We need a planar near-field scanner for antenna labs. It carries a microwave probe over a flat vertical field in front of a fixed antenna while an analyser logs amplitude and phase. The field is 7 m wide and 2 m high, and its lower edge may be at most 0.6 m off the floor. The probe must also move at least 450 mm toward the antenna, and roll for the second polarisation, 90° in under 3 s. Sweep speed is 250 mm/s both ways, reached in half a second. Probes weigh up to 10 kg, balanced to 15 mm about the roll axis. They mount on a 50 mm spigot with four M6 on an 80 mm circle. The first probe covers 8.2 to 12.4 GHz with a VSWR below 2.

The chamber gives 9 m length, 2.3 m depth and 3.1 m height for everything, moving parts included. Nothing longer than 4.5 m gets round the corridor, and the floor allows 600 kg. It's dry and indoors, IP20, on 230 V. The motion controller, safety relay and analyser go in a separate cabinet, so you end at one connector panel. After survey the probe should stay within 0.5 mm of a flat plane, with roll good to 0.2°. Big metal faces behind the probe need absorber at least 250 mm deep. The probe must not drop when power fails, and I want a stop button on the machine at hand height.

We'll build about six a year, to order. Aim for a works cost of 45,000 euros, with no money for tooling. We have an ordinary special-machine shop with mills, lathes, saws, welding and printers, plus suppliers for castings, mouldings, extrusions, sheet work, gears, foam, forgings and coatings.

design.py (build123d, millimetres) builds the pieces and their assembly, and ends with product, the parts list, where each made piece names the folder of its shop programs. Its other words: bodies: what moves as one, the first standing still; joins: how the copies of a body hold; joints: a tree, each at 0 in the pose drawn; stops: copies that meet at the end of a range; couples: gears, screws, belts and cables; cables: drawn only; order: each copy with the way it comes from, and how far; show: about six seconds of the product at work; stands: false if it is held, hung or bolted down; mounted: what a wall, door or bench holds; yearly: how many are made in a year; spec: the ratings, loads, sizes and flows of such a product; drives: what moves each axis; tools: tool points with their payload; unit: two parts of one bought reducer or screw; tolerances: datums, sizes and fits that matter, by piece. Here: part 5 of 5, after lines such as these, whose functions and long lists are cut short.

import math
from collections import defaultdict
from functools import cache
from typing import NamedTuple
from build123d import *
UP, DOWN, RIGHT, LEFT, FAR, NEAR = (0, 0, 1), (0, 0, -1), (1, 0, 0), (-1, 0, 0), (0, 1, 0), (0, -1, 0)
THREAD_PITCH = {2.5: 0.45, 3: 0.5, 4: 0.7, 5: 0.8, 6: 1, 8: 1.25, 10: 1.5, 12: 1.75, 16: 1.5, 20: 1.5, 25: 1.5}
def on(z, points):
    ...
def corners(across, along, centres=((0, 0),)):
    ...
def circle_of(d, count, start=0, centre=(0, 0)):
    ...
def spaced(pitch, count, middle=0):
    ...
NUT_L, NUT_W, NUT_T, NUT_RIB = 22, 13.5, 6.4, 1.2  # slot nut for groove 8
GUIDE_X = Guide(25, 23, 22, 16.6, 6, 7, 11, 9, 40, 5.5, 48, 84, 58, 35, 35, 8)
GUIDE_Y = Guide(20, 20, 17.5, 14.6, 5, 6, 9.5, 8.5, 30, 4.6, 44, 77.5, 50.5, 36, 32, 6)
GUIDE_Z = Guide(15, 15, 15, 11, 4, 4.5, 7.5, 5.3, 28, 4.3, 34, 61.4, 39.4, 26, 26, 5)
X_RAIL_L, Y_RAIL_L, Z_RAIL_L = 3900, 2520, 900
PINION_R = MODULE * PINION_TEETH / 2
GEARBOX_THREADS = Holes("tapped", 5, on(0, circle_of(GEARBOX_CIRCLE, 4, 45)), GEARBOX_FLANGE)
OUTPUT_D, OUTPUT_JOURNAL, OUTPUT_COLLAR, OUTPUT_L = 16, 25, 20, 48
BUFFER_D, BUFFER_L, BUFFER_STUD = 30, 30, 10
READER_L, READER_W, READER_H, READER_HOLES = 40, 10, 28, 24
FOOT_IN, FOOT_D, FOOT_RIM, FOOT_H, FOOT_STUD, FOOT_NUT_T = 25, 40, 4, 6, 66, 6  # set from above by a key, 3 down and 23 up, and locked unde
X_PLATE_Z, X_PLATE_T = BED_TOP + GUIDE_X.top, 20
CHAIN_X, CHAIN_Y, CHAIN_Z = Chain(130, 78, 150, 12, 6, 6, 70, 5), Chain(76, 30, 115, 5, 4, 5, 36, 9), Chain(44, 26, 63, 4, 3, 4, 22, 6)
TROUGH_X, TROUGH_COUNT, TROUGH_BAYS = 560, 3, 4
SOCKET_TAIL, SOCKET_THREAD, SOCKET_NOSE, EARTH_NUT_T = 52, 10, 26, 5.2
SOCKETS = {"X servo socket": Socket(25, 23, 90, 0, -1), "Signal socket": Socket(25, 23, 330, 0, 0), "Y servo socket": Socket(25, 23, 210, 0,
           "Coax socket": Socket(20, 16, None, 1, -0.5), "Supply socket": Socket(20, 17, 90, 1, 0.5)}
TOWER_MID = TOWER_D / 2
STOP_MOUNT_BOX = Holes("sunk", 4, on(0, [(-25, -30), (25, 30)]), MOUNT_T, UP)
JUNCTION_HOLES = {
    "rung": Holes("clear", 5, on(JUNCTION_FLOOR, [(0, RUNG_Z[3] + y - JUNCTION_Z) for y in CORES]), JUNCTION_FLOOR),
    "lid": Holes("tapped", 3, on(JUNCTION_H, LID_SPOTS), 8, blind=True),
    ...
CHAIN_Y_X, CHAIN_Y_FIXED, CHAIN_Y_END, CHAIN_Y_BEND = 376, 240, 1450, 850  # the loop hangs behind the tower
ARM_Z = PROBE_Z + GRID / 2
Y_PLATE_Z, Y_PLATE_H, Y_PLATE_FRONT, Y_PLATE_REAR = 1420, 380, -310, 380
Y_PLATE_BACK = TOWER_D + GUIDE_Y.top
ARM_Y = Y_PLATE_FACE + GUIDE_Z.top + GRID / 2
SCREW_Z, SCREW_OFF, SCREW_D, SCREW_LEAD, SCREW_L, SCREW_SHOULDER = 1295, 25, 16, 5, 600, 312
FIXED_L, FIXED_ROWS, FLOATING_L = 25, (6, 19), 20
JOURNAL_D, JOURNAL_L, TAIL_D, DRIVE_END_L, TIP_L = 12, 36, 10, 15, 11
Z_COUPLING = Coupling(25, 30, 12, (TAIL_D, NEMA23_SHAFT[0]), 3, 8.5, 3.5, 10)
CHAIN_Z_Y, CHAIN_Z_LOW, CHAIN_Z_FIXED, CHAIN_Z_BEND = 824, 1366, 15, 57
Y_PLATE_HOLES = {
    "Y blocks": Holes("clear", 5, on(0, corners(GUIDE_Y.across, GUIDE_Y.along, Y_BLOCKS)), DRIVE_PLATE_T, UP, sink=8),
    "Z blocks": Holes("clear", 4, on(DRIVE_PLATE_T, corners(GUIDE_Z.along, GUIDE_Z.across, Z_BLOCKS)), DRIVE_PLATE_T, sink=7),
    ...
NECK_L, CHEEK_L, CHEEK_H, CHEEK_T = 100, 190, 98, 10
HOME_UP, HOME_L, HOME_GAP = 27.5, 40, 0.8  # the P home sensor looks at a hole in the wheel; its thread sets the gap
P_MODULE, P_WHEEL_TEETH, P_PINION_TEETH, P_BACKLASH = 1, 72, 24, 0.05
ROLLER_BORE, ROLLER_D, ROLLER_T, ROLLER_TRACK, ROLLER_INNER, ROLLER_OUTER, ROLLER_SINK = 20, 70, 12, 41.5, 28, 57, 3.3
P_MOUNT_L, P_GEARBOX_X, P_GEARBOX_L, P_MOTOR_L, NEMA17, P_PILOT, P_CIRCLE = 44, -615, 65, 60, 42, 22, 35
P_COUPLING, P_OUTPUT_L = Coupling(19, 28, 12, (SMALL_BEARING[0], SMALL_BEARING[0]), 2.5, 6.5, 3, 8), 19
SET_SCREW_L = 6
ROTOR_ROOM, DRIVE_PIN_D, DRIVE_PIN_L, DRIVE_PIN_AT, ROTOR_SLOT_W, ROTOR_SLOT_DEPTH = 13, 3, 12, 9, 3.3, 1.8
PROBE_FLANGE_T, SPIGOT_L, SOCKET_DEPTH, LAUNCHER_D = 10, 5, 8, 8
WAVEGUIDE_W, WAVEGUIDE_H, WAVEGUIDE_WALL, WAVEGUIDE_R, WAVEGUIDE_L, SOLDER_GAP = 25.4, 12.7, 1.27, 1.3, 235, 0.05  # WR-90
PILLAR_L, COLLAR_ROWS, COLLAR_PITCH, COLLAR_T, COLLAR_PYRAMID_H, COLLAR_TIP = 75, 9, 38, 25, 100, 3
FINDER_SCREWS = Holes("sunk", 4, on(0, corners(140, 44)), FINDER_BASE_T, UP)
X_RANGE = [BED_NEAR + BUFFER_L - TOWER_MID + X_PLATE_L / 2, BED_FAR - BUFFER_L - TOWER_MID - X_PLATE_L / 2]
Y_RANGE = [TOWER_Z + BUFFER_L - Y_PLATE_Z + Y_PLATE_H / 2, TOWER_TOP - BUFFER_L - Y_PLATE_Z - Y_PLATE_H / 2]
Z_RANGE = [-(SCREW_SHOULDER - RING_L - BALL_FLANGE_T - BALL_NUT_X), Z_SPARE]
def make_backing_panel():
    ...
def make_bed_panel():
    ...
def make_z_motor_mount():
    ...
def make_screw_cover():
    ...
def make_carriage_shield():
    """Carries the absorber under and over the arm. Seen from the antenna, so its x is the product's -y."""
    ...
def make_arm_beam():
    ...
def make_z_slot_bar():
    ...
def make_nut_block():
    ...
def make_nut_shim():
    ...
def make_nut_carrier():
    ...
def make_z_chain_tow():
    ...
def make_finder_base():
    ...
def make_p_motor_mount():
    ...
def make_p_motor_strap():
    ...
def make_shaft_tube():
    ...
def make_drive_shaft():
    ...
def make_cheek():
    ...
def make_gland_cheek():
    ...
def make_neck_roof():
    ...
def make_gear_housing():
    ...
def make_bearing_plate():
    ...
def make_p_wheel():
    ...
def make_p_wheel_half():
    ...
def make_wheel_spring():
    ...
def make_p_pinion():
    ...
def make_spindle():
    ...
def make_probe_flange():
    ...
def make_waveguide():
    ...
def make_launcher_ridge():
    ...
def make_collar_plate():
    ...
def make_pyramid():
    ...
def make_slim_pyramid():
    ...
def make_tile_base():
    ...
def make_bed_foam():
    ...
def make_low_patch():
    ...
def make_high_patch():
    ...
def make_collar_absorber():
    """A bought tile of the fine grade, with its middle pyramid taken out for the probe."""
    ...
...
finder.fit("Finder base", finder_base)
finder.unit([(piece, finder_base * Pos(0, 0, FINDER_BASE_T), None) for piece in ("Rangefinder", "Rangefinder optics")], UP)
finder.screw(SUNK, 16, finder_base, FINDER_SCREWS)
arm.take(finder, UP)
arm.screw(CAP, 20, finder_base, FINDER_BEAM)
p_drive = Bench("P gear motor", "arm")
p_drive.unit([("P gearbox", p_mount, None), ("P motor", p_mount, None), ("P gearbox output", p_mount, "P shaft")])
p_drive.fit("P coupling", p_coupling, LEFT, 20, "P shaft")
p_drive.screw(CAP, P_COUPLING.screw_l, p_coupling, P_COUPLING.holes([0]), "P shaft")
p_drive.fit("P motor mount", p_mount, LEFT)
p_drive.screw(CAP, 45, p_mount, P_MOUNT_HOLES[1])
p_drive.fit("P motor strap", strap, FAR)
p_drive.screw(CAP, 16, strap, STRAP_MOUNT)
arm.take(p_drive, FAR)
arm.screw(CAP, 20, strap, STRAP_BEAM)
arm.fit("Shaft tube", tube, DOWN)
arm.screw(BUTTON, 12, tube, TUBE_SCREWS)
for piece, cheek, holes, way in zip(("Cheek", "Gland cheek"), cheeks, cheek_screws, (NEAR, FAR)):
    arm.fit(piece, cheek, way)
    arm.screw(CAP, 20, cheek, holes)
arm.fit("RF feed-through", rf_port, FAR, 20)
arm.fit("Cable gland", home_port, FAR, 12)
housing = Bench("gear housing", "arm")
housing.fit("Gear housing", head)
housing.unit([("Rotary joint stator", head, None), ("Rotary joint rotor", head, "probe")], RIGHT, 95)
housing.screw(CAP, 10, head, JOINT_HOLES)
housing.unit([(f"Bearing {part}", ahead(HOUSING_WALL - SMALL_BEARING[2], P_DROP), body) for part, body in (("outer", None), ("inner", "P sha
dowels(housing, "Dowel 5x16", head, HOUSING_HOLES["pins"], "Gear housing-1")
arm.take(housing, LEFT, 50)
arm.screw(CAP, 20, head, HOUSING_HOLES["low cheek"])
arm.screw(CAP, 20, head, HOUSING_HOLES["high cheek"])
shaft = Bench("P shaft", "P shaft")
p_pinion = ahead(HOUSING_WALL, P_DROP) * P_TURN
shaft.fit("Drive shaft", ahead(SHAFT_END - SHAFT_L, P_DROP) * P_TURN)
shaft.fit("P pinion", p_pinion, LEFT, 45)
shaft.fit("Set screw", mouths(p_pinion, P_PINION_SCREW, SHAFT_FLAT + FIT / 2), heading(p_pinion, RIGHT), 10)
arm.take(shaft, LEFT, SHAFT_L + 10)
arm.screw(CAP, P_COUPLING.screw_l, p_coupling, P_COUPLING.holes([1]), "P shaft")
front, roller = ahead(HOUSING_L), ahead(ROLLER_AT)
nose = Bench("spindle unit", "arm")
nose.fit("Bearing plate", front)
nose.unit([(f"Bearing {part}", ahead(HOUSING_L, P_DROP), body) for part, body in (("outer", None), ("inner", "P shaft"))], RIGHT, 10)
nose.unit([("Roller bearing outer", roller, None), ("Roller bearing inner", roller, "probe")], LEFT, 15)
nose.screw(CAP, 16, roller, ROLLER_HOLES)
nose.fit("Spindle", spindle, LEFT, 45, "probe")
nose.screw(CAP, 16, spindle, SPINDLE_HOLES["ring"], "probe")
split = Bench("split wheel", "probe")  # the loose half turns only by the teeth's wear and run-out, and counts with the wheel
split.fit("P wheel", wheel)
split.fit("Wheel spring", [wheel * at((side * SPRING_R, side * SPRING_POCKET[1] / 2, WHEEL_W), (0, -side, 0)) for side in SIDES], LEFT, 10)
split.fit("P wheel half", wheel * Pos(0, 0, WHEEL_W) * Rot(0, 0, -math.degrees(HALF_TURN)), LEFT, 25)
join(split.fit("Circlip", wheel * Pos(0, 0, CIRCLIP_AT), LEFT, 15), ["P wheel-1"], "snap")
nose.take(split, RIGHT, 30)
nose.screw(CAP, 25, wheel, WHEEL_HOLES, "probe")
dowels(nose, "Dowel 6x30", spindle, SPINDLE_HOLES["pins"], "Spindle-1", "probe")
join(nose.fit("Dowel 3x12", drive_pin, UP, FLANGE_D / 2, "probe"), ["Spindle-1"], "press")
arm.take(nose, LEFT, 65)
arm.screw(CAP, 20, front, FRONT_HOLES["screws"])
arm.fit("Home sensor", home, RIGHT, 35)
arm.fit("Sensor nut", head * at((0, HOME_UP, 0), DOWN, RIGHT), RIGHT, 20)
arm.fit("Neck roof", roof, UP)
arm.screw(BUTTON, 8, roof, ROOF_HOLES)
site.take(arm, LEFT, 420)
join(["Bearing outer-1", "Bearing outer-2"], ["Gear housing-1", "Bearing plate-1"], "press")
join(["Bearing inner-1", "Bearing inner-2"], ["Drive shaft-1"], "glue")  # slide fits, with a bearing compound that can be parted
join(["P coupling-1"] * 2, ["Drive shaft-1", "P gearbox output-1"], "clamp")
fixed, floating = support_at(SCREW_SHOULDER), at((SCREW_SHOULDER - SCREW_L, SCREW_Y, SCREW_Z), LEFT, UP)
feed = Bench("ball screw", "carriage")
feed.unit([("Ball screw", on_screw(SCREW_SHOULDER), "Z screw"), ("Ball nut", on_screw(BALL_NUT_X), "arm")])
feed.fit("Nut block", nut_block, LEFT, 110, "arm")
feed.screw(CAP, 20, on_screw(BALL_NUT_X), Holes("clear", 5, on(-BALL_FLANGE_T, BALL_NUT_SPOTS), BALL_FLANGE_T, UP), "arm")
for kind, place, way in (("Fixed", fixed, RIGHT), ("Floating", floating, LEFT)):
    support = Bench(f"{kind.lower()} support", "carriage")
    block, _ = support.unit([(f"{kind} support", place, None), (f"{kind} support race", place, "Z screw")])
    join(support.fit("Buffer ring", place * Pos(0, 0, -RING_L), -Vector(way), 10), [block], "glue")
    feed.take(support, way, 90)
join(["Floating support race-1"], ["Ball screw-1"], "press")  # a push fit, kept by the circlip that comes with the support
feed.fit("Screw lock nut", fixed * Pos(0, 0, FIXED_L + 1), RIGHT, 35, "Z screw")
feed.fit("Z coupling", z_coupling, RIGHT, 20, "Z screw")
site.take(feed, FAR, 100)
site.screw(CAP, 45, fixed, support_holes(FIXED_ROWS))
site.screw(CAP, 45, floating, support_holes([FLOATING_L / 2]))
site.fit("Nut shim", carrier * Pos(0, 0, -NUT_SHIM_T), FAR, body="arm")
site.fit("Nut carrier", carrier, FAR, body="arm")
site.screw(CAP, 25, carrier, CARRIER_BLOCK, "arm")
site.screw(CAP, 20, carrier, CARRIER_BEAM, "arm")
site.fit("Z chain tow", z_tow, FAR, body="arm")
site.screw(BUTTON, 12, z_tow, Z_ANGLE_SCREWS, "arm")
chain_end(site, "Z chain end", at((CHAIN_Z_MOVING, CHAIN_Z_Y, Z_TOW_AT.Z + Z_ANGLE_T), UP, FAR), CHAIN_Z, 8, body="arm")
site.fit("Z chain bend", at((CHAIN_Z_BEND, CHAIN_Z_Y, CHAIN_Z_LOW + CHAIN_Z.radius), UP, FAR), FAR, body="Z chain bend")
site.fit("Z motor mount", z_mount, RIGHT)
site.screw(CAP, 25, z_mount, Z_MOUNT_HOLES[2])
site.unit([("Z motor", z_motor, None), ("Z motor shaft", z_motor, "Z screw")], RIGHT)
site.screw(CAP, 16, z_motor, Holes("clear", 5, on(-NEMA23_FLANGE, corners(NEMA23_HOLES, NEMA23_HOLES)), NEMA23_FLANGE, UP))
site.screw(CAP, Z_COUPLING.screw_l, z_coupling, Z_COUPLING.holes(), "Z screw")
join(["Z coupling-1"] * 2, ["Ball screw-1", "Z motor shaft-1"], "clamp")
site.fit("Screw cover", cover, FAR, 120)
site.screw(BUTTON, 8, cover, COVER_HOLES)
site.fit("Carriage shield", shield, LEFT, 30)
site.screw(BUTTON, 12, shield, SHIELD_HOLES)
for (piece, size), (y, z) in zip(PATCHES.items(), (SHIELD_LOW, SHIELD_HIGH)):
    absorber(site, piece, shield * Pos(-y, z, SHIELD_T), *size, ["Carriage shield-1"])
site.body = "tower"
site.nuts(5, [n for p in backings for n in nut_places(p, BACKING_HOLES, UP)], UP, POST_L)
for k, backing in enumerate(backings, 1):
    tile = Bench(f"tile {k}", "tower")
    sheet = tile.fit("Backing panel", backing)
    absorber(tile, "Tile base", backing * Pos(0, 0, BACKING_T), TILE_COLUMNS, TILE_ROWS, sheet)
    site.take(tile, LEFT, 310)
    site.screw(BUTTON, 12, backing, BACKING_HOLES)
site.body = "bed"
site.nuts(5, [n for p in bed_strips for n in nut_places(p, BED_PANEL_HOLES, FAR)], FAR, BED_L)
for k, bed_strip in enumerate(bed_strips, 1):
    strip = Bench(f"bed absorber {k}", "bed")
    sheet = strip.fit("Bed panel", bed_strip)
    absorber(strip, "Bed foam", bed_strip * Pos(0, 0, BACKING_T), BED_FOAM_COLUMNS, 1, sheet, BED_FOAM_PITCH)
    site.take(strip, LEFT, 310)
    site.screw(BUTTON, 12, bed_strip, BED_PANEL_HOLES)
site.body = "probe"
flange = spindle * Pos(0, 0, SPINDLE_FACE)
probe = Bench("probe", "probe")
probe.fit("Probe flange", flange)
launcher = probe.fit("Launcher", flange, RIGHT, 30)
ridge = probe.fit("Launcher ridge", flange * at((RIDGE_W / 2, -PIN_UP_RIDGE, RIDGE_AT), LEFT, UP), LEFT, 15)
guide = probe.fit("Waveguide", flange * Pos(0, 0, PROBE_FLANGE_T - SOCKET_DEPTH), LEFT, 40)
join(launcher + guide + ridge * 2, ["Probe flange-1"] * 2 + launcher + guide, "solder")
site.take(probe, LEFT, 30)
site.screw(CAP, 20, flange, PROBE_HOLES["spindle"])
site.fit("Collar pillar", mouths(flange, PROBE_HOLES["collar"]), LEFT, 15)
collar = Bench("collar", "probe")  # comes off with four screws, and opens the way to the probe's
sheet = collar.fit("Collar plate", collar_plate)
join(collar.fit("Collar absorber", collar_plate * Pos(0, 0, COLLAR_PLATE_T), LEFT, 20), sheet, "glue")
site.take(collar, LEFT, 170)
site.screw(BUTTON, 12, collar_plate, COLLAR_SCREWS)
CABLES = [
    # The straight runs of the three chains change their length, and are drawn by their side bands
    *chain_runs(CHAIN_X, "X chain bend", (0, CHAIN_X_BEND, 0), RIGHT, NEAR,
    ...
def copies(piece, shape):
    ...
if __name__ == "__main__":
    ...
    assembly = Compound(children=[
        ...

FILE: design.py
        *copies("Carriage bush", make_cable_bush(Y_PLATE_HOLES["cables"])),  # Carriage bush
        *copies("Y chain bend", make_chain_bend(CHAIN_Y)),  # Y chain bend
        *copies("Arm beam", make_arm_beam()),  # Arm beam
        *copies("Z slot bar", make_z_slot_bar()),  # Z slot bar
        *copies("Z rail", make_rail(GUIDE_Z, Z_RAIL_L)),  # Z rail
        *copies("Finder base", make_finder_base()),  # Finder base
        *copies("Rangefinder", make_rangefinder()),  # Rangefinder
        *copies("Rangefinder optics", make_rangefinder_optics()),  # Rangefinder optics
        *copies("P gearbox", make_p_gearbox()),  # P gearbox
        *copies("P motor", make_p_motor()),  # P motor
        *copies("P gearbox output", make_p_output()),  # P gearbox output
        *copies("P coupling", make_coupling(P_COUPLING)),  # P coupling
        *copies("P motor mount", make_p_motor_mount()),  # P motor mount
        *copies("P motor strap", make_p_motor_strap()),  # P motor strap
        *copies("Shaft tube", make_shaft_tube()),  # Shaft tube
        *copies("Cheek", make_cheek()),  # Cheek
        *copies("Gland cheek", make_gland_cheek()),  # Gland cheek
        *copies("RF feed-through", make_feed_through()),  # RF feed-through
        *copies("Gear housing", make_gear_housing()),  # Gear housing
        *copies("Rotary joint stator", make_rotary_joint_stator()),  # Rotary joint stator
        *copies("Rotary joint rotor", make_rotary_joint_rotor()),  # Rotary joint rotor
        *copies("Bearing outer", make_bearing_outer()),  # Bearing outer
        *copies("Bearing inner", make_bearing_inner()),  # Bearing inner
        *copies("Dowel 5x16", make_dowel(5, 16)),  # Dowel 5x16
        *copies("Drive shaft", make_drive_shaft()),  # Drive shaft
        *copies("P pinion", make_p_pinion()),  # P pinion
        *copies("Set screw", make_set_screw(4, SET_SCREW_L)),  # Set screw
        *copies("Bearing plate", make_bearing_plate()),  # Bearing plate
        *copies("Roller bearing outer", make_roller_outer()),  # Roller bearing outer
        *copies("Roller bearing inner", make_roller_inner()),  # Roller bearing inner
        *copies("Spindle", make_spindle()),  # Spindle
        *copies("P wheel", make_p_wheel()),  # P wheel
        *copies("Wheel spring", make_wheel_spring()),  # Wheel spring
        *copies("P wheel half", make_p_wheel_half()),  # P wheel half
        *copies("Circlip", make_circlip()),  # Circlip
        *copies("Dowel 6x30", make_dowel(6, 30)),  # Dowel 6x30
        *copies("Dowel 3x12", make_dowel(DRIVE_PIN_D, DRIVE_PIN_L)),  # Dowel 3x12
        *copies("Home sensor", make_home_sensor()),  # Home sensor
        *copies("Sensor nut", make_nut(8, 13, 4)),  # Sensor nut
        *copies("Neck roof", make_neck_roof()),  # Neck roof
        *copies("Ball screw", make_ball_screw()),  # Ball screw
        *copies("Ball nut", make_ball_nut()),  # Ball nut
        *copies("Nut block", make_nut_block()),  # Nut block
        *copies("Fixed support", make_support(FIXED_L, FIXED_ROWS, JOURNAL_D)),  # Fixed support
        *copies("Fixed support race", make_support_race(FIXED_L, JOURNAL_D, FIXED_L + 1)),  # Fixed support race
        *copies("Buffer ring", make_buffer_ring()),  # Buffer ring
        *copies("Floating support", make_support(FLOATING_L, [FLOATING_L / 2], TAIL_D)),  # Floating support
        *copies("Floating support race", make_support_race(FLOATING_L, TAIL_D, FLOATING_L - 3.05)),  # Floating support race
        *copies("Screw lock nut", make_nut(JOURNAL_D, 19, 8)),  # Screw lock nut
        *copies("Z coupling", make_coupling(Z_COUPLING)),  # Z coupling
        *copies("Nut shim", make_nut_shim()),  # Nut shim
        *copies("Nut carrier", make_nut_carrier()),  # Nut carrier
        *copies("Z chain tow", make_z_chain_tow()),  # Z chain tow
        *copies("Z chain bend", make_chain_bend(CHAIN_Z)),  # Z chain bend
        *copies("Z motor mount", make_z_motor_mount()),  # Z motor mount
        *copies("Z motor", make_z_motor()),  # Z motor
        *copies("Z motor shaft", make_z_motor_shaft()),  # Z motor shaft
        *copies("Screw cover", make_screw_cover()),  # Screw cover
        *copies("Carriage shield", make_carriage_shield()),  # Carriage shield
        *copies("Low patch", make_low_patch()),  # Low patch
        *copies("High patch", make_high_patch()),  # High patch
        *copies("Backing panel", make_backing_panel()),  # Backing panel
        *copies("Tile base", make_tile_base()),  # Tile base
        *copies("Pyramid", make_pyramid()),  # Pyramid
        *copies("Slim pyramid", make_slim_pyramid()),  # Slim pyramid
        *copies("Bed panel", make_bed_panel()),  # Bed panel
        *copies("Bed foam", make_bed_foam()),  # Bed foam
        *copies("Probe flange", make_probe_flange()),  # Probe flange
        *copies("Waveguide", make_waveguide()),  # Waveguide
        *copies("Launcher", make_launcher()),  # Launcher
        *copies("Launcher ridge", make_launcher_ridge()),  # Launcher ridge
        *copies("Collar pillar", make_pillar(6, 10, PILLAR_L, 9)),  # Collar pillar
        *copies("Collar plate", make_collar_plate()),  # Collar plate
        *copies("Collar absorber", make_collar_absorber()),  # Collar absorber
        *copies("Button screw M3x6", make_button_screw(3, 6)),  # Button screw M3x6
        *copies("Button screw M3x8", make_button_screw(3, 8)),  # Button screw M3x8
        *copies("Button screw M4x8", make_button_screw(4, 8)),  # Button screw M4x8
        *copies("Button screw M4x10", make_button_screw(4, 10)),  # Button screw M4x10
        *copies("Button screw M5x10", make_button_screw(5, 10)),  # Button screw M5x10
        *copies("Button screw M5x12", make_button_screw(5, 12)),  # Button screw M5x12
        *copies("Button screw M5x16", make_button_screw(5, 16)),  # Button screw M5x16
        *copies("Button screw M6x12", make_button_screw(6, 12)),  # Button screw M6x12
        *copies("Button screw M6x16", make_button_screw(6, 16)),  # Button screw M6x16
        *copies("Button screw M6x20", make_button_screw(6, 20)),  # Button screw M6x20
        *copies("Button screw M8x25", make_button_screw(8, 25)),  # Button screw M8x25
        *copies("Cap screw M2.5x8", make_cap_screw(2.5, 8)),  # Cap screw M2.5x8
        *copies("Cap screw M3x10", make_cap_screw(3, 10)),  # Cap screw M3x10
        *copies("Cap screw M3x16", make_cap_screw(3, 16)),  # Cap screw M3x16
        *copies("Cap screw M3x20", make_cap_screw(3, 20)),  # Cap screw M3x20
        *copies("Cap screw M3x25", make_cap_screw(3, 25)),  # Cap screw M3x25
        *copies("Cap screw M4x12", make_cap_screw(4, 12)),  # Cap screw M4x12
        *copies("Cap screw M4x16", make_cap_screw(4, 16)),  # Cap screw M4x16
        *copies("Cap screw M4x20", make_cap_screw(4, 20)),  # Cap screw M4x20
        *copies("Cap screw M4x25", make_cap_screw(4, 25)),  # Cap screw M4x25
        *copies("Cap screw M4x30", make_cap_screw(4, 30)),  # Cap screw M4x30
        *copies("Cap screw M4x45", make_cap_screw(4, 45)),  # Cap screw M4x45
        *copies("Cap screw M5x12", make_cap_screw(5, 12)),  # Cap screw M5x12
        *copies("Cap screw M5x16", make_cap_screw(5, 16)),  # Cap screw M5x16
        *copies("Cap screw M5x20", make_cap_screw(5, 20)),  # Cap screw M5x20
        *copies("Cap screw M6x20", make_cap_screw(6, 20)),  # Cap screw M6x20
        *copies("Cap screw M6x25", make_cap_screw(6, 25)),  # Cap screw M6x25
        *copies("Cap screw M6x30", make_cap_screw(6, 30)),  # Cap screw M6x30
        *copies("Cap screw M6x45", make_cap_screw(6, 45)),  # Cap screw M6x45
        *copies("Cap screw M8x20", make_cap_screw(8, 20)),  # Cap screw M8x20
        *copies("Cap screw M8x25", make_cap_screw(8, 25)),  # Cap screw M8x25
        *copies("Cap screw M8x30", make_cap_screw(8, 30)),  # Cap screw M8x30
        *copies("Cap screw M8x35", make_cap_screw(8, 35)),  # Cap screw M8x35
        *copies("Cap screw M8x40", make_cap_screw(8, 40)),  # Cap screw M8x40
        *copies("Cap screw M10x35", make_cap_screw(10, 35)),  # Cap screw M10x35
        *copies("Slot nut M5", make_slot_nut(5)),  # Slot nut M5
        *copies("Slot nut M6", make_slot_nut(6)),  # Slot nut M6
        *copies("Slot nut M8", make_slot_nut(8)),  # Slot nut M8
        *copies("Sunk screw M4x12", make_sunk_screw(4, 12)),  # Sunk screw M4x12
        *copies("Sunk screw M4x16", make_sunk_screw(4, 16)),  # Sunk screw M4x16
        *copies("Sunk screw M6x25", make_sunk_screw(6, 25)),  # Sunk screw M6x25
    ])


def made(folder, material, finish):
    return {"folder": folder, "material": material, "finish": finish}


def bought(name, material, finish, grams, *threads):
    return {"bought": name, "material": material, "finish": finish, "grams": grams} | ({"threads": [t for row in threads for t in row]} if threads else {})


def thread(male, d, start, end, pitch=None):
    return [{"male": male, "d": d, "pitch": pitch or THREAD_PITCH[d], "from": [0, 0, start], "to": [0, 0, end]}]


def tapped(d, spots, depth, way=DOWN):
    return [{"male": False, "d": d, "pitch": THREAD_PITCH[d], "from": list(p), "to": list(Vector(p) + Vector(way) * depth)} for p in spots]


def guide_pieces(axis, guide, rail_grams, block_grams):
    name = f"profile rail and carriage {guide.size}, standard, preloaded"
    holes = tapped(guide.screw, on(guide.top, corners(guide.along, guide.across)), guide.deep)
    return {f"{axis} rail": bought(name, "bearing steel", "grey steel", rail_grams), f"{axis} block": bought(name, "bearing steel", "ground steel", block_grams, holes)}


def servo_pieces(axis, motor, motor_grams):
    name = f"{motor}, with planetary gearbox 20:1, 5 arcmin, 44 N m, taper roller output for a pinion, 3200 N radial"
    return {f"{axis} gearbox": bought(name, "aluminium and steel", "aluminium", 1600, tapped(*GEARBOX_THREADS[1:5])),
            f"{axis} servo motor": bought(name, "aluminium, steel and copper", "black paint", motor_grams),
            f"{axis} gearbox output": bought(name, "alloy steel", "ground steel", 230, thread(False, 6, OUTPUT_L, OUTPUT_L - 16))}


def socket_piece(piece, name, grams):
    return {piece: bought(name, "brass", "nickel", grams, thread(True, SOCKETS[piece].thread, 0, SOCKET_THREAD))}


EXTRUDED, PLATE, SHEET, STEEL, GEAR_STEEL = "aluminium 6063-T6", "aluminium 6061-T6", "aluminium 5052-H32", "mild steel S235", "alloy steel 42CrMo4"
BLUE, PALE_BLUE = "#4a7fa3 paint", "#74a6b8 paint"
RACK = "rack and pinion set, module 2, racks 24 x 24, pinion 20 teeth, hardened and ground"
BALL_SCREW = "ball screw and nut 16 x 5, thread 600 long, 13.5 kN"
FIXED_SUPPORT, FLOATING_SUPPORT = "screw support BK12, paired angular-contact bearings 7001", "screw support BF12, ball bearing 6000"
Z_MOTOR = "closed-loop stepper motor NEMA 23, 1.2 N m, 2.8 A, encoder 1000 lines"
P_MOTOR = "closed-loop stepper motor NEMA 17, 0.42 N m, 1.7 A, with planetary gearbox 30:1, 5 arcmin"
ROLLER = "bolted crossed roller bearing 20 x 70 x 12, sealed, static 8.35 kN"
ROTARY_JOINT = "coaxial rotary joint, SMA to blind-mate BMA, 50 ohm, to 18 GHz"
STOP_STATION = "emergency stop station 80 x 80, 40 mm head, 2 NC"
RANGEFINDER = "laser rangefinder 24 V 2 W, 0.05 to 30 m, 4 to 20 mA"
X_CHAIN = "energy chain 130 x 78, pitch 90, bend radius 150, self-supporting to 4 m, with dividers and strain relief"
Y_CHAIN, Z_CHAIN = "energy chain 76 x 30, bend radius 115, with strain relief", "energy chain 44 x 26, bend radius 63, with strain relief"

PIECES = {
    **{name: made(name.lower().replace(" ", "_"), material, finish) for material, finish, names in (
        (EXTRUDED, "aluminium", ["Bed beam", "End beam", "Sleeper", "Long sleeper", "Post", "Rung", "Side rung", "Chain arm", "Upright", "Arm beam", "Shaft tube"]),
        (PLATE, "aluminium", ["Splice plate", "End stop", "X plate", "Drive hanger", "Reader shim", "Tower pad", "Y stop", "Y plate", "Y motor plate",
                              "Z motor mount", "Nut block", "Nut carrier", "Finder base", "P motor mount", "P motor strap", "Cheek", "Gland cheek", "Gear housing", "Bearing plate"]),
        (PLATE, "gold", ["Spindle"]),
        (SHEET, "aluminium", ["Chain trough", "Connector panel", "Backing panel", "Bed panel", "Shelf", "Stop mount", "Coupler plate", "Chain guard", "Screw cover",
                              "Chain outrigger", "Z chain anchor", "Z chain tow", "Carriage shield", "Neck roof", "Collar plate"]),
        (SHEET, "black paint", ["Drive mount", "Chain anchor"]),
        (STEEL, "zinc steel", ["X slot bar", "Y slot bar", "Z slot bar", "Limit flag", "Joint plate"]),
        (STEEL, "blackened steel", ["Nut shim"]),
        (GEAR_STEEL, "blackened steel", ["P wheel", "P wheel half", "P pinion"]),
        ("spring steel", "bright steel", ["Wheel spring"]),
        ("stainless steel 303", "stainless steel", ["Drive shaft"]),
        ("brass C360", "brass", ["Probe flange", "Launcher ridge"]),
        ("brass C260", "brass", ["Waveguide"]),
        ("foam", BLUE, ["Tile base", "Bed foam", "Low patch", "High patch", "Pyramid", "Slim pyramid"]),
        ("PA12", "black plastic", ["Drive hood"]),
        ("FR4", "green", ["Junction board"])) for name in names},

    **FASTENERS,
    "Collar absorber": bought("pyramidal RF absorber 342 x 342, 125 high, carbon-loaded polyurethane, fire-retardant, 35 dB or better in X band", "foam", PALE_BLUE, 330),
    "Corner bracket": bought("corner bracket 47 x 47 x 40 for profile, slot 8, M8, die-cast aluminium", "aluminium", "aluminium", 90),
    **{f"Slot nut M{d}": bought(f"T-slot nut for profile, slot 8, M{d}, roll-in with leaf spring, ribbed, steel", "mild steel", "zinc steel", 13, thread(False, d, NUT_RIB, -NUT_T)) for d in (5, 6, 8)},
    "Lock nut M12": {"bought": "ISO4035 M12"},
    "Earth nut": {"bought": "ISO4032 M6"},
    "Sensor nut": {"bought": "ISO4035 M8x1"},
    "Jack screw": {"bought": "ISO4026 M10x20"},
    "Pad shim": bought("slotted machinery shims 50 x 50, slot 13, stainless steel, leaves from 0.05 in a pack of 1 mm", "stainless steel", "stainless steel", 16.5),
    "Set screw": {"bought": "ISO4026 M4x6"},
    **{f"Dowel {size}": {"bought": f"ISO2338 {size}"} for size in ("6x20", "5x16", "3x12")},
    "Dowel 6x30": bought("hardened dowel pin ISO 8734 6 x 30, m6", "steel", "ground steel", 6.6),
    "Pull dowel": bought("dowel pin with internal thread ISO 8735 6 x 30, M4", "steel", "ground steel", 6),
    "Circlip": bought("shaft circlip DIN 471 40 x 1.75, groove 37.5 x 1.85", "spring steel", "blackened spring steel", 6.01) | {"flexible": True},
    "Contact washer": bought("toothed contact washer M6, 18 x 1.4, zinc steel", "spring steel", "zinc steel", 2.4),
    "Key": bought("parallel key DIN6885 A 5 x 5 x 20, steel C45", "steel C45", "bright steel", 3.71),
    "Large washer": bought("large or penny washer ISO7093 M6, 18 x 1.6, zinc steel", "mild steel", "zinc steel", 3),
    "Collar pillar": bought("male-female hexagon standoff M6 x 75 + 9, aluminium", "aluminium", "aluminium", 17, thread(True, 6, 0, -9), thread(False, 6, PILLAR_L, PILLAR_L - 12)),
    "Levelling foot": bought("levelling foot, steel base M12 x 66, base 40, 800 kg", "mild steel", "zinc steel", 108, thread(True, 12, FOOT_H, FOOT_H + FOOT_STUD)),
    "Anchor foot": bought("bolt-down levelling foot, steel base M12 x 66, base 40 with a lug for M10, 800 kg", "mild steel", "zinc steel", 136, thread(True, 12, FOOT_H, FOOT_H + FOOT_STUD)),
    "Buffer": bought("rubber buffer 30 x 30 with one stud M8", "rubber", "black rubber", 40, thread(True, 8, 0, -BUFFER_STUD)),
    "Buffer ring": bought("polyurethane buffer ring 27 x 18 x 15", "rubber", "black rubber", 6),
    **guide_pieces("X", GUIDE_X, 12500, 510),
    **guide_pieces("Y", GUIDE_Y, 5570, 300),
    **guide_pieces("Z", GUIDE_Z, 1300, 180),
    "X rack": bought(RACK, "steel C45", "blackened steel", 7600),
    "Y rack": bought(RACK, "steel C45", "blackened steel", 9700),
    "Rack pinion": bought(RACK, "case-hardening steel", "blackened steel", 210),
    "X scale tape": bought("magnetic scale tape 10 x 1.5, self-adhesive, 7760 long", "stainless steel", "black plastic", 460),
    "Y scale tape": bought("magnetic scale tape 10 x 1.5, self-adhesive, 2400 long", "stainless steel", "black plastic", 140),
    "Read head": bought("magnetic scale read head 24 V, 1 micron, RS-422", "zinc", "grey plastic", 35, tapped(4, on(0, [(x, 0) for x in spaced(READER_HOLES, 2)]), 8, UP)),
    "Inductive sensor": bought("inductive proximity sensor 18 x 18 x 36, flush, 24 V, PNP, 3 mm on all metals", "pbt", "light grey plastic", 25),
    "Home sensor": bought("inductive proximity sensor M8 x 1 x 40, flush, 24 V, PNP, 1.5 mm", "stainless steel", "stainless steel", 12, thread(True, 8, 0, -HOME_L, 1)),
    **servo_pieces("X", "servo motor 230 V 400 W, 1.27 N m, absolute encoder", 1400),
    **servo_pieces("Y", "servo motor 230 V 400 W, 1.27 N m, absolute encoder, brake 24 V 2 N m", 1900),
    "Ball screw": bought(BALL_SCREW, "bearing steel", "bright steel", 920, thread(True, JOURNAL_D, -JOURNAL_L, -22, 1)),
    "Ball nut": bought(BALL_SCREW, "bearing steel", "grey steel", 200),
    "Fixed support": bought(FIXED_SUPPORT, "steel", "blackened steel", 350),
    "Fixed support race": bought(FIXED_SUPPORT, "bearing steel", "ground steel", 40),
    "Floating support": bought(FLOATING_SUPPORT, "steel", "blackened steel", 280),
    "Floating support race": bought(FLOATING_SUPPORT, "bearing steel", "ground steel", 20),
    "Screw lock nut": bought("bearing lock nut M12 x 1, 19 across flats", "steel", "blackened steel", 12, thread(False, JOURNAL_D, 0, 8, 1)),
    "Z coupling": bought("bellows coupling 25 x 30, clamping hubs, bores 10 and 8, 2 N m", "aluminium", "aluminium", 32, tapped(*Z_COUPLING.threads[1:5])),
    "Z motor": bought(Z_MOTOR, "laminated steel", "black paint", 870),
    "Z motor shaft": bought(Z_MOTOR, "stainless steel 303", "ground steel", 28),
    "P gearbox": bought(P_MOTOR, "steel", "bright steel", 420, tapped(4, on(0, circle_of(P_CIRCLE, 4, 45)), 8)),
    "P motor": bought(P_MOTOR, "laminated steel", "black paint", 380),
    "P gearbox output": bought(P_MOTOR, "alloy steel", "ground steel", 19),
    "P coupling": bought("bellows coupling 19 x 28, clamping hubs, bores 8 and 8, 4 N m", "stainless steel", "stainless steel", 30, tapped(*P_COUPLING.threads[1:5])),
    "Bearing outer": {"bought": "BEARING 698"},
    "Bearing inner": {"bought": "BEARING 698"},
    "Roller bearing outer": bought(ROLLER, "bearing steel", "ground steel", 205),
    "Roller bearing inner": bought(ROLLER, "bearing steel", "ground steel", 85, tapped(3, on(ROLLER_T, circle_of(ROLLER_INNER, 6)), ROLLER_T)),
    "Rotary joint stator": bought(ROTARY_JOINT, "brass", "nickel", 90),
    "Rotary joint rotor": bought(ROTARY_JOINT, "brass", "gold", 70),
    "Launcher": bought("floating blind-mate BMA jack with extended pin, solder-in, 50 ohm", "brass", "gold", 4),
    "RF feed-through": bought("SMA feed-through socket 50 ohm, to 18 GHz, M16 thread", "brass", "nickel", 30, thread(True, 16, 0, -CHEEK_T)),
    "Rangefinder": bought(RANGEFINDER, "aluminium", "aluminium", 450, tapped(4, [p for p in FINDER_SCREWS.spots if p[0] > 0], 10, UP)),
    "Rangefinder optics": bought(RANGEFINDER, "aluminium and glass", "brass", 250, tapped(4, [p for p in FINDER_SCREWS.spots if p[0] < 0], 10, UP)),
    "X chain end": bought(X_CHAIN, "PA6-GF30", "black plastic", 190),
    "X chain bend": bought(X_CHAIN, "PA6-GF30", "black plastic", 1400),
    "Y chain end": bought(Y_CHAIN, "PA6-GF30", "black plastic", 40),
    "Y chain bend": bought(Y_CHAIN, "PA6-GF30", "black plastic", 255),
    "Z chain end": bought(Z_CHAIN, "PA6-GF30", "black plastic", 20),
    "Z chain bend": bought(Z_CHAIN, "PA6-GF30", "black plastic", 70),
    **socket_piece("X servo socket", "hybrid servo connector M23, coding 1, 9 pins, 630 V, 20 A, rear mount with shell and cable clamp", 130),
    **socket_piece("Y servo socket", "hybrid servo connector M23, coding 2, 9 pins, 630 V, 20 A, rear mount with shell and cable clamp", 130),
    **socket_piece("Signal socket", "signal connector M23, 19 pins, 100 V, 7 A, rear mount with shell and cable clamp", 120),
    **socket_piece("Supply socket", "hybrid connector M17, 9 pins, 63 V, 14 A, rear mount with shell and cable clamp", 80),
    **socket_piece("Coax socket", "N bulkhead socket 50 ohm, to 18 GHz, rear mount with cable clamp", 80),
    **{f"Socket nut M{d}": bought(f"panel nut M{d} x 1.5, brass", "brass", "nickel", grams, thread(False, d, 0, 4)) for d, grams in ((20, 6), (25, 8))},
    "Cable clip": bought("cable P-clip for a bundle of 10, M5", "pa6", "black plastic", 1.3),
    "Lead clip": bought("cable P-clip for a lead of 5 to 7, M5", "pa6", "black plastic", 1),
    "Earth lug": bought("ring cable lug DIN46234 6-6, tinned, toothed face", "copper", "tin", 3),
    "Shelf bush": bought("rubber grommet, push-in, for a hole of 70", "rubber", "black rubber", 6),
    "Carriage bush": bought("rubber grommet, push-in, for a hole of 44", "rubber", "black rubber", 7),
    "Cable gland": {"bought": "GLAND M16"},
    "Terminal box": bought("terminal box 180 x 100 x 80, IP65, with terminals, earth bar and nine glands", "aluminium", "aluminium", 1000),
    "Stop box": bought(STOP_STATION, "abs", "yellow plastic", 150, tapped(4, STOP_MOUNT_BOX.spots, 10, UP)),
    "Stop button": bought(STOP_STATION, "pa6", "red plastic", 28),
    "Junction box": bought("die-cast aluminium enclosure 150 x 64 x 36, tapped to order for three M16 glands", "aluminium", "light grey paint", 215,
                           *[tapped(*row[1:5]) for row in JUNCTION_HOLES.values() if row.kind == "tapped"]),
    "Junction lid": bought("lid of the die-cast aluminium enclosure 150 x 64", "aluminium", "light grey paint", 76),
    "Stepper drive": bought("two-axis closed-loop stepper drive 48 V, 2 x 5 A, field bus, safe torque off", "aluminium", "black paint", 520),
    "Hood insert": {"bought": "INSERT M4x6"},
    "Lead bush": bought("rubber grommet, push-in, for a hole of 16", "rubber", "black rubber", 1),
    "Wiring duct": bought("open wiring duct 50 x 25 with retaining lips, 500 long", "pvc", "grey plastic", 180),
    "Coupler block": bought("coupler block with keyed plugs, one M23 and two M12", "zinc and pbt", "black plastic", 380),
    "Sensor hub": bought("sensor hub 24 V, eight M12 ports, one of them analogue, IO-Link", "pbt", "black plastic", 330),
}

PER_MM = math.degrees(1 / PINION_R)  # the pinions' turn for a millimetre
product = {
    "name": "Planar near-field antenna scanner",
    "yearly": 6,
    "pieces": PIECES,
    "bodies": {"bed": [], **{body: names for body, names in BODIES.items() if body != "bed"}},
    "joins": JOINS,
    "stands": False,
    "mounted": BOLTED_DOWN,
    # These pairs are screwed together in their place, and their dowel holes get the last pass of the reamer through both
    "tolerances": {"together": [["X plate", "Drive hanger"], ["Y plate", "Z motor mount"], ["Gear housing", "Bearing plate"]]},
    "joints": [
        {"name": "X", "type": "slide", "on": "bed", "moves": "tower", "at": [0, TOWER_MID, X_PLATE_Z], "axis": FAR, "range": X_RANGE},
        {"name": "Y", "type": "slide", "on": "tower", "moves": "carriage", "at": [0, Y_PLATE_BACK, Y_PLATE_Z], "axis": UP, "range": Y_RANGE},
        {"name": "Z", "type": "slide", "on": "carriage", "moves": "arm", "at": [-120, ARM_Y, ARM_Z], "axis": LEFT, "range": Z_RANGE},
        {"name": "P", "type": "hinge", "on": "arm", "moves": "probe", "at": roller.position, "axis": LEFT, "range": [-180, 180]},
        {"name": "X pinion", "type": "hinge", "on": "tower", "moves": "X pinion", "at": hanger.position, "axis": LEFT},
        {"name": "Y pinion", "type": "hinge", "on": "carriage", "moves": "Y pinion", "at": y_servo.position, "axis": FAR},
        {"name": "Z screw", "type": "hinge", "on": "carriage", "moves": "Z screw", "at": fixed.position, "axis": RIGHT},
        {"name": "P shaft", "type": "hinge", "on": "arm", "moves": "P shaft", "at": p_pinion.position, "axis": LEFT},
        # A chain's bend travels with the links that roll through it; their pins keep it in its plane
        {"name": "X chain", "type": "slide", "on": "bed", "moves": "X chain bend", "at": [TROUGH_X, CHAIN_X_BEND, CHAIN_X_LOW], "axis": FAR, "range": [v / 2 for v in X_RANGE]},
        {"name": "Y chain", "type": "slide", "on": "tower", "moves": "Y chain bend", "at": [CHAIN_Y_X, CHAIN_Y_FIXED, CHAIN_Y_BEND], "axis": UP, "range": [v / 2 for v in Y_RANGE]},
        {"name": "Z chain", "type": "slide", "on": "carriage", "moves": "Z chain bend", "at": [CHAIN_Z_BEND, CHAIN_Z_Y, CHAIN_Z_LOW], "axis": LEFT, "range": [v / 2 for v in Z_RANGE]},
    ],
    "stops": [{"joint": joint, "at": end, "between": pair} for joint, ends, pairs in (
        ("X", X_RANGE, (["X plate-1", "Buffer-1"], ["X plate-1", "Buffer-2"])),
        ("Y", Y_RANGE, (["Y plate-1", "Buffer-3"], ["Y plate-1", "Buffer-4"])),
        ("Z", Z_RANGE, (["Ball nut-1", "Buffer ring-1"], ["Ball nut-1", "Buffer ring-2"]))) for end, pair in zip(ends, pairs)],
    "couples": [
        # The X pinion rolls over all four racks in turn; they are butted in step with a fitting rack
        {"follows": "X pinion", "drive": "X", "ratio": PER_MM, "between": ["Rack pinion-1", "X rack-2"]},
        {"follows": "Y pinion", "drive": "Y", "ratio": PER_MM, "between": ["Rack pinion-2", "Y rack-1"]},
        {"follows": "Z screw", "drive": "Z", "ratio": 360 / SCREW_LEAD, "between": ["Ball screw-1", "Ball nut-1"], "unit": True},
        {"follows": "P shaft", "drive": "P", "ratio": -P_WHEEL_TEETH / P_PINION_TEETH, "between": ["P pinion-1", "P wheel-1"]},
        # A bend is towed by its chain's moving run, which stands among the cables, half as far as the axis
        {"follows": "X chain", "drive": "X", "ratio": 0.5, "cable": True},
        {"follows": "Y chain", "drive": "Y", "ratio": 0.5, "cable": True},
        {"follows": "Z chain", "drive": "Z", "ratio": 0.5, "cable": True},
    ],
    # X: 1.27 N m x 20 x 0.87 on a radius of 20, at 2390 rpm; the drive holds its peak to 28 N m. The tower's inertia is six times the rotor's.
    # Y: the same, its peak held to the gearbox's 44 N m, which is 2340 N on the output's bearings; the brake holds 2000 N against 520 N of weight and payload.
    # Z: 0.55 N m on a lead of 5. P: 0.09 N m at 675 rpm x 90 x 0.75. The drives' current limits set both peaks.
    "drives": [
        {"joint": "X", "by": ["X servo motor-1", "X gearbox output-1"], "rated": 1100, "peak": 1400, "speed": 250},
        {"joint": "Y", "by": ["Y servo motor-1", "Y gearbox output-1"], "rated": 1100, "peak": 2200, "speed": 250, "brake": True},
        {"joint": "Z", "by": ["Z motor-1", "Z motor shaft-1"], "rated": 600, "peak": 900, "speed": 20},
        {"joint": "P", "by": ["P motor-1", "P gearbox output-1"], "rated": 5, "peak": 9, "speed": 45},
    ],
    # The 10 kg are those of the largest probe, which bolts to the spindle in place of this one.
    "tools": [{"on": "Probe flange-1", "at": world(flange, (0, 0, PROBE_FLANGE_T - SOCKET_DEPTH + WAVEGUIDE_L)), "payload_kg": 10}],
    # The controller's cabinet is left out; the cables end at the connector panel.
    # Rails, each behind its breaker in the cabinet: 230 V 10 A for its two servo drives; 48 V 6 A for the stepper drive; 24 V 3 A for brake,
    #   sensors and stop circuit.
    # Earth: 6 sq mm from the panel's studs to bed, tower and Y carriage; the slot nuts' ribs bite through the anodising and bond profile to profile.
    #   The servos and the terminal box have theirs in the hybrid cables.
    # X servo and encoder: servo drive 1, 2.8 A rated and 8.4 A peak; hybrid cable 4 x 1.5 + 2 pairs from the X servo socket through the X chain.
    # Y servo, encoder and brake (24 V 0.3 A): servo drive 2 and its brake output; the same cable from the Y servo socket by X chain,
    #   coupler block and Y chain.
    # Z motor (2.8 A) and P motor (1.7 A) with their encoders: the two 5 A channels of the stepper drive on the tower; 4 x 0.75 + 3 pairs each through the Y chain,
    #   for P on through the Z chain. The drive gets 48 V, field bus and safe torque off by 2 x 1.5 + 3 pairs from the supply socket and the terminal box.
    # X home, X limits and both read heads: inputs of the motion board, by the terminal box and the trunk of 9 pairs x 0.34 from the signal socket.
    # Y home, Y limits, Z limits, P home, rangefinder: seven ports of the sensor hub, 0.3 A in all; 3 x 0.34 through the Y chain
    #   to the junction board, which fuses it at 0.5 A.
    # Stop button: two NC channels by the junction board and the trunk to the cabinet's safety relay, which has all four drives brake,
    #   then takes their torque off and lets the Y brake close. The contact on the chamber's door and the keys of its lock lie in the same circuit; with the door open or a key out,
    #   the axes move only at 25 mm/s and while an enabling switch is held. The controller tests the Y brake at every start.
    # RF: waveguide, ridge, launcher, blind-mate plug, rotary joint, jumper, feed-through, and a phase-stable lead of 50 ohm to the panel's N socket.
    "cables": CABLES,
    "order": site.groups() + site.steps,
    "show": [{"move": {"Y": 900}, "seconds": 1}, {"move": {"X": 400}, "seconds": 0.5}, {"move": {"Y": -700}, "seconds": 1.4}, {"move": {"X": 800}, "seconds": 0.5},
             {"move": {"Y": 0, "Z": -450}, "seconds": 1}, {"move": {"P": 90}, "seconds": 0.7}, {"move": {"X": 2400, "Z": 0}, "seconds": 1.4},
             {"move": {"X": 0, "P": 0}, "seconds": 1.6}],
    "spec": {"grams": 540000, "volts": 230, "ip": 20, "mates": [["Z motor mount-1", "NEMA 23"], ["Spindle-1", "PCD 80"]]},
}
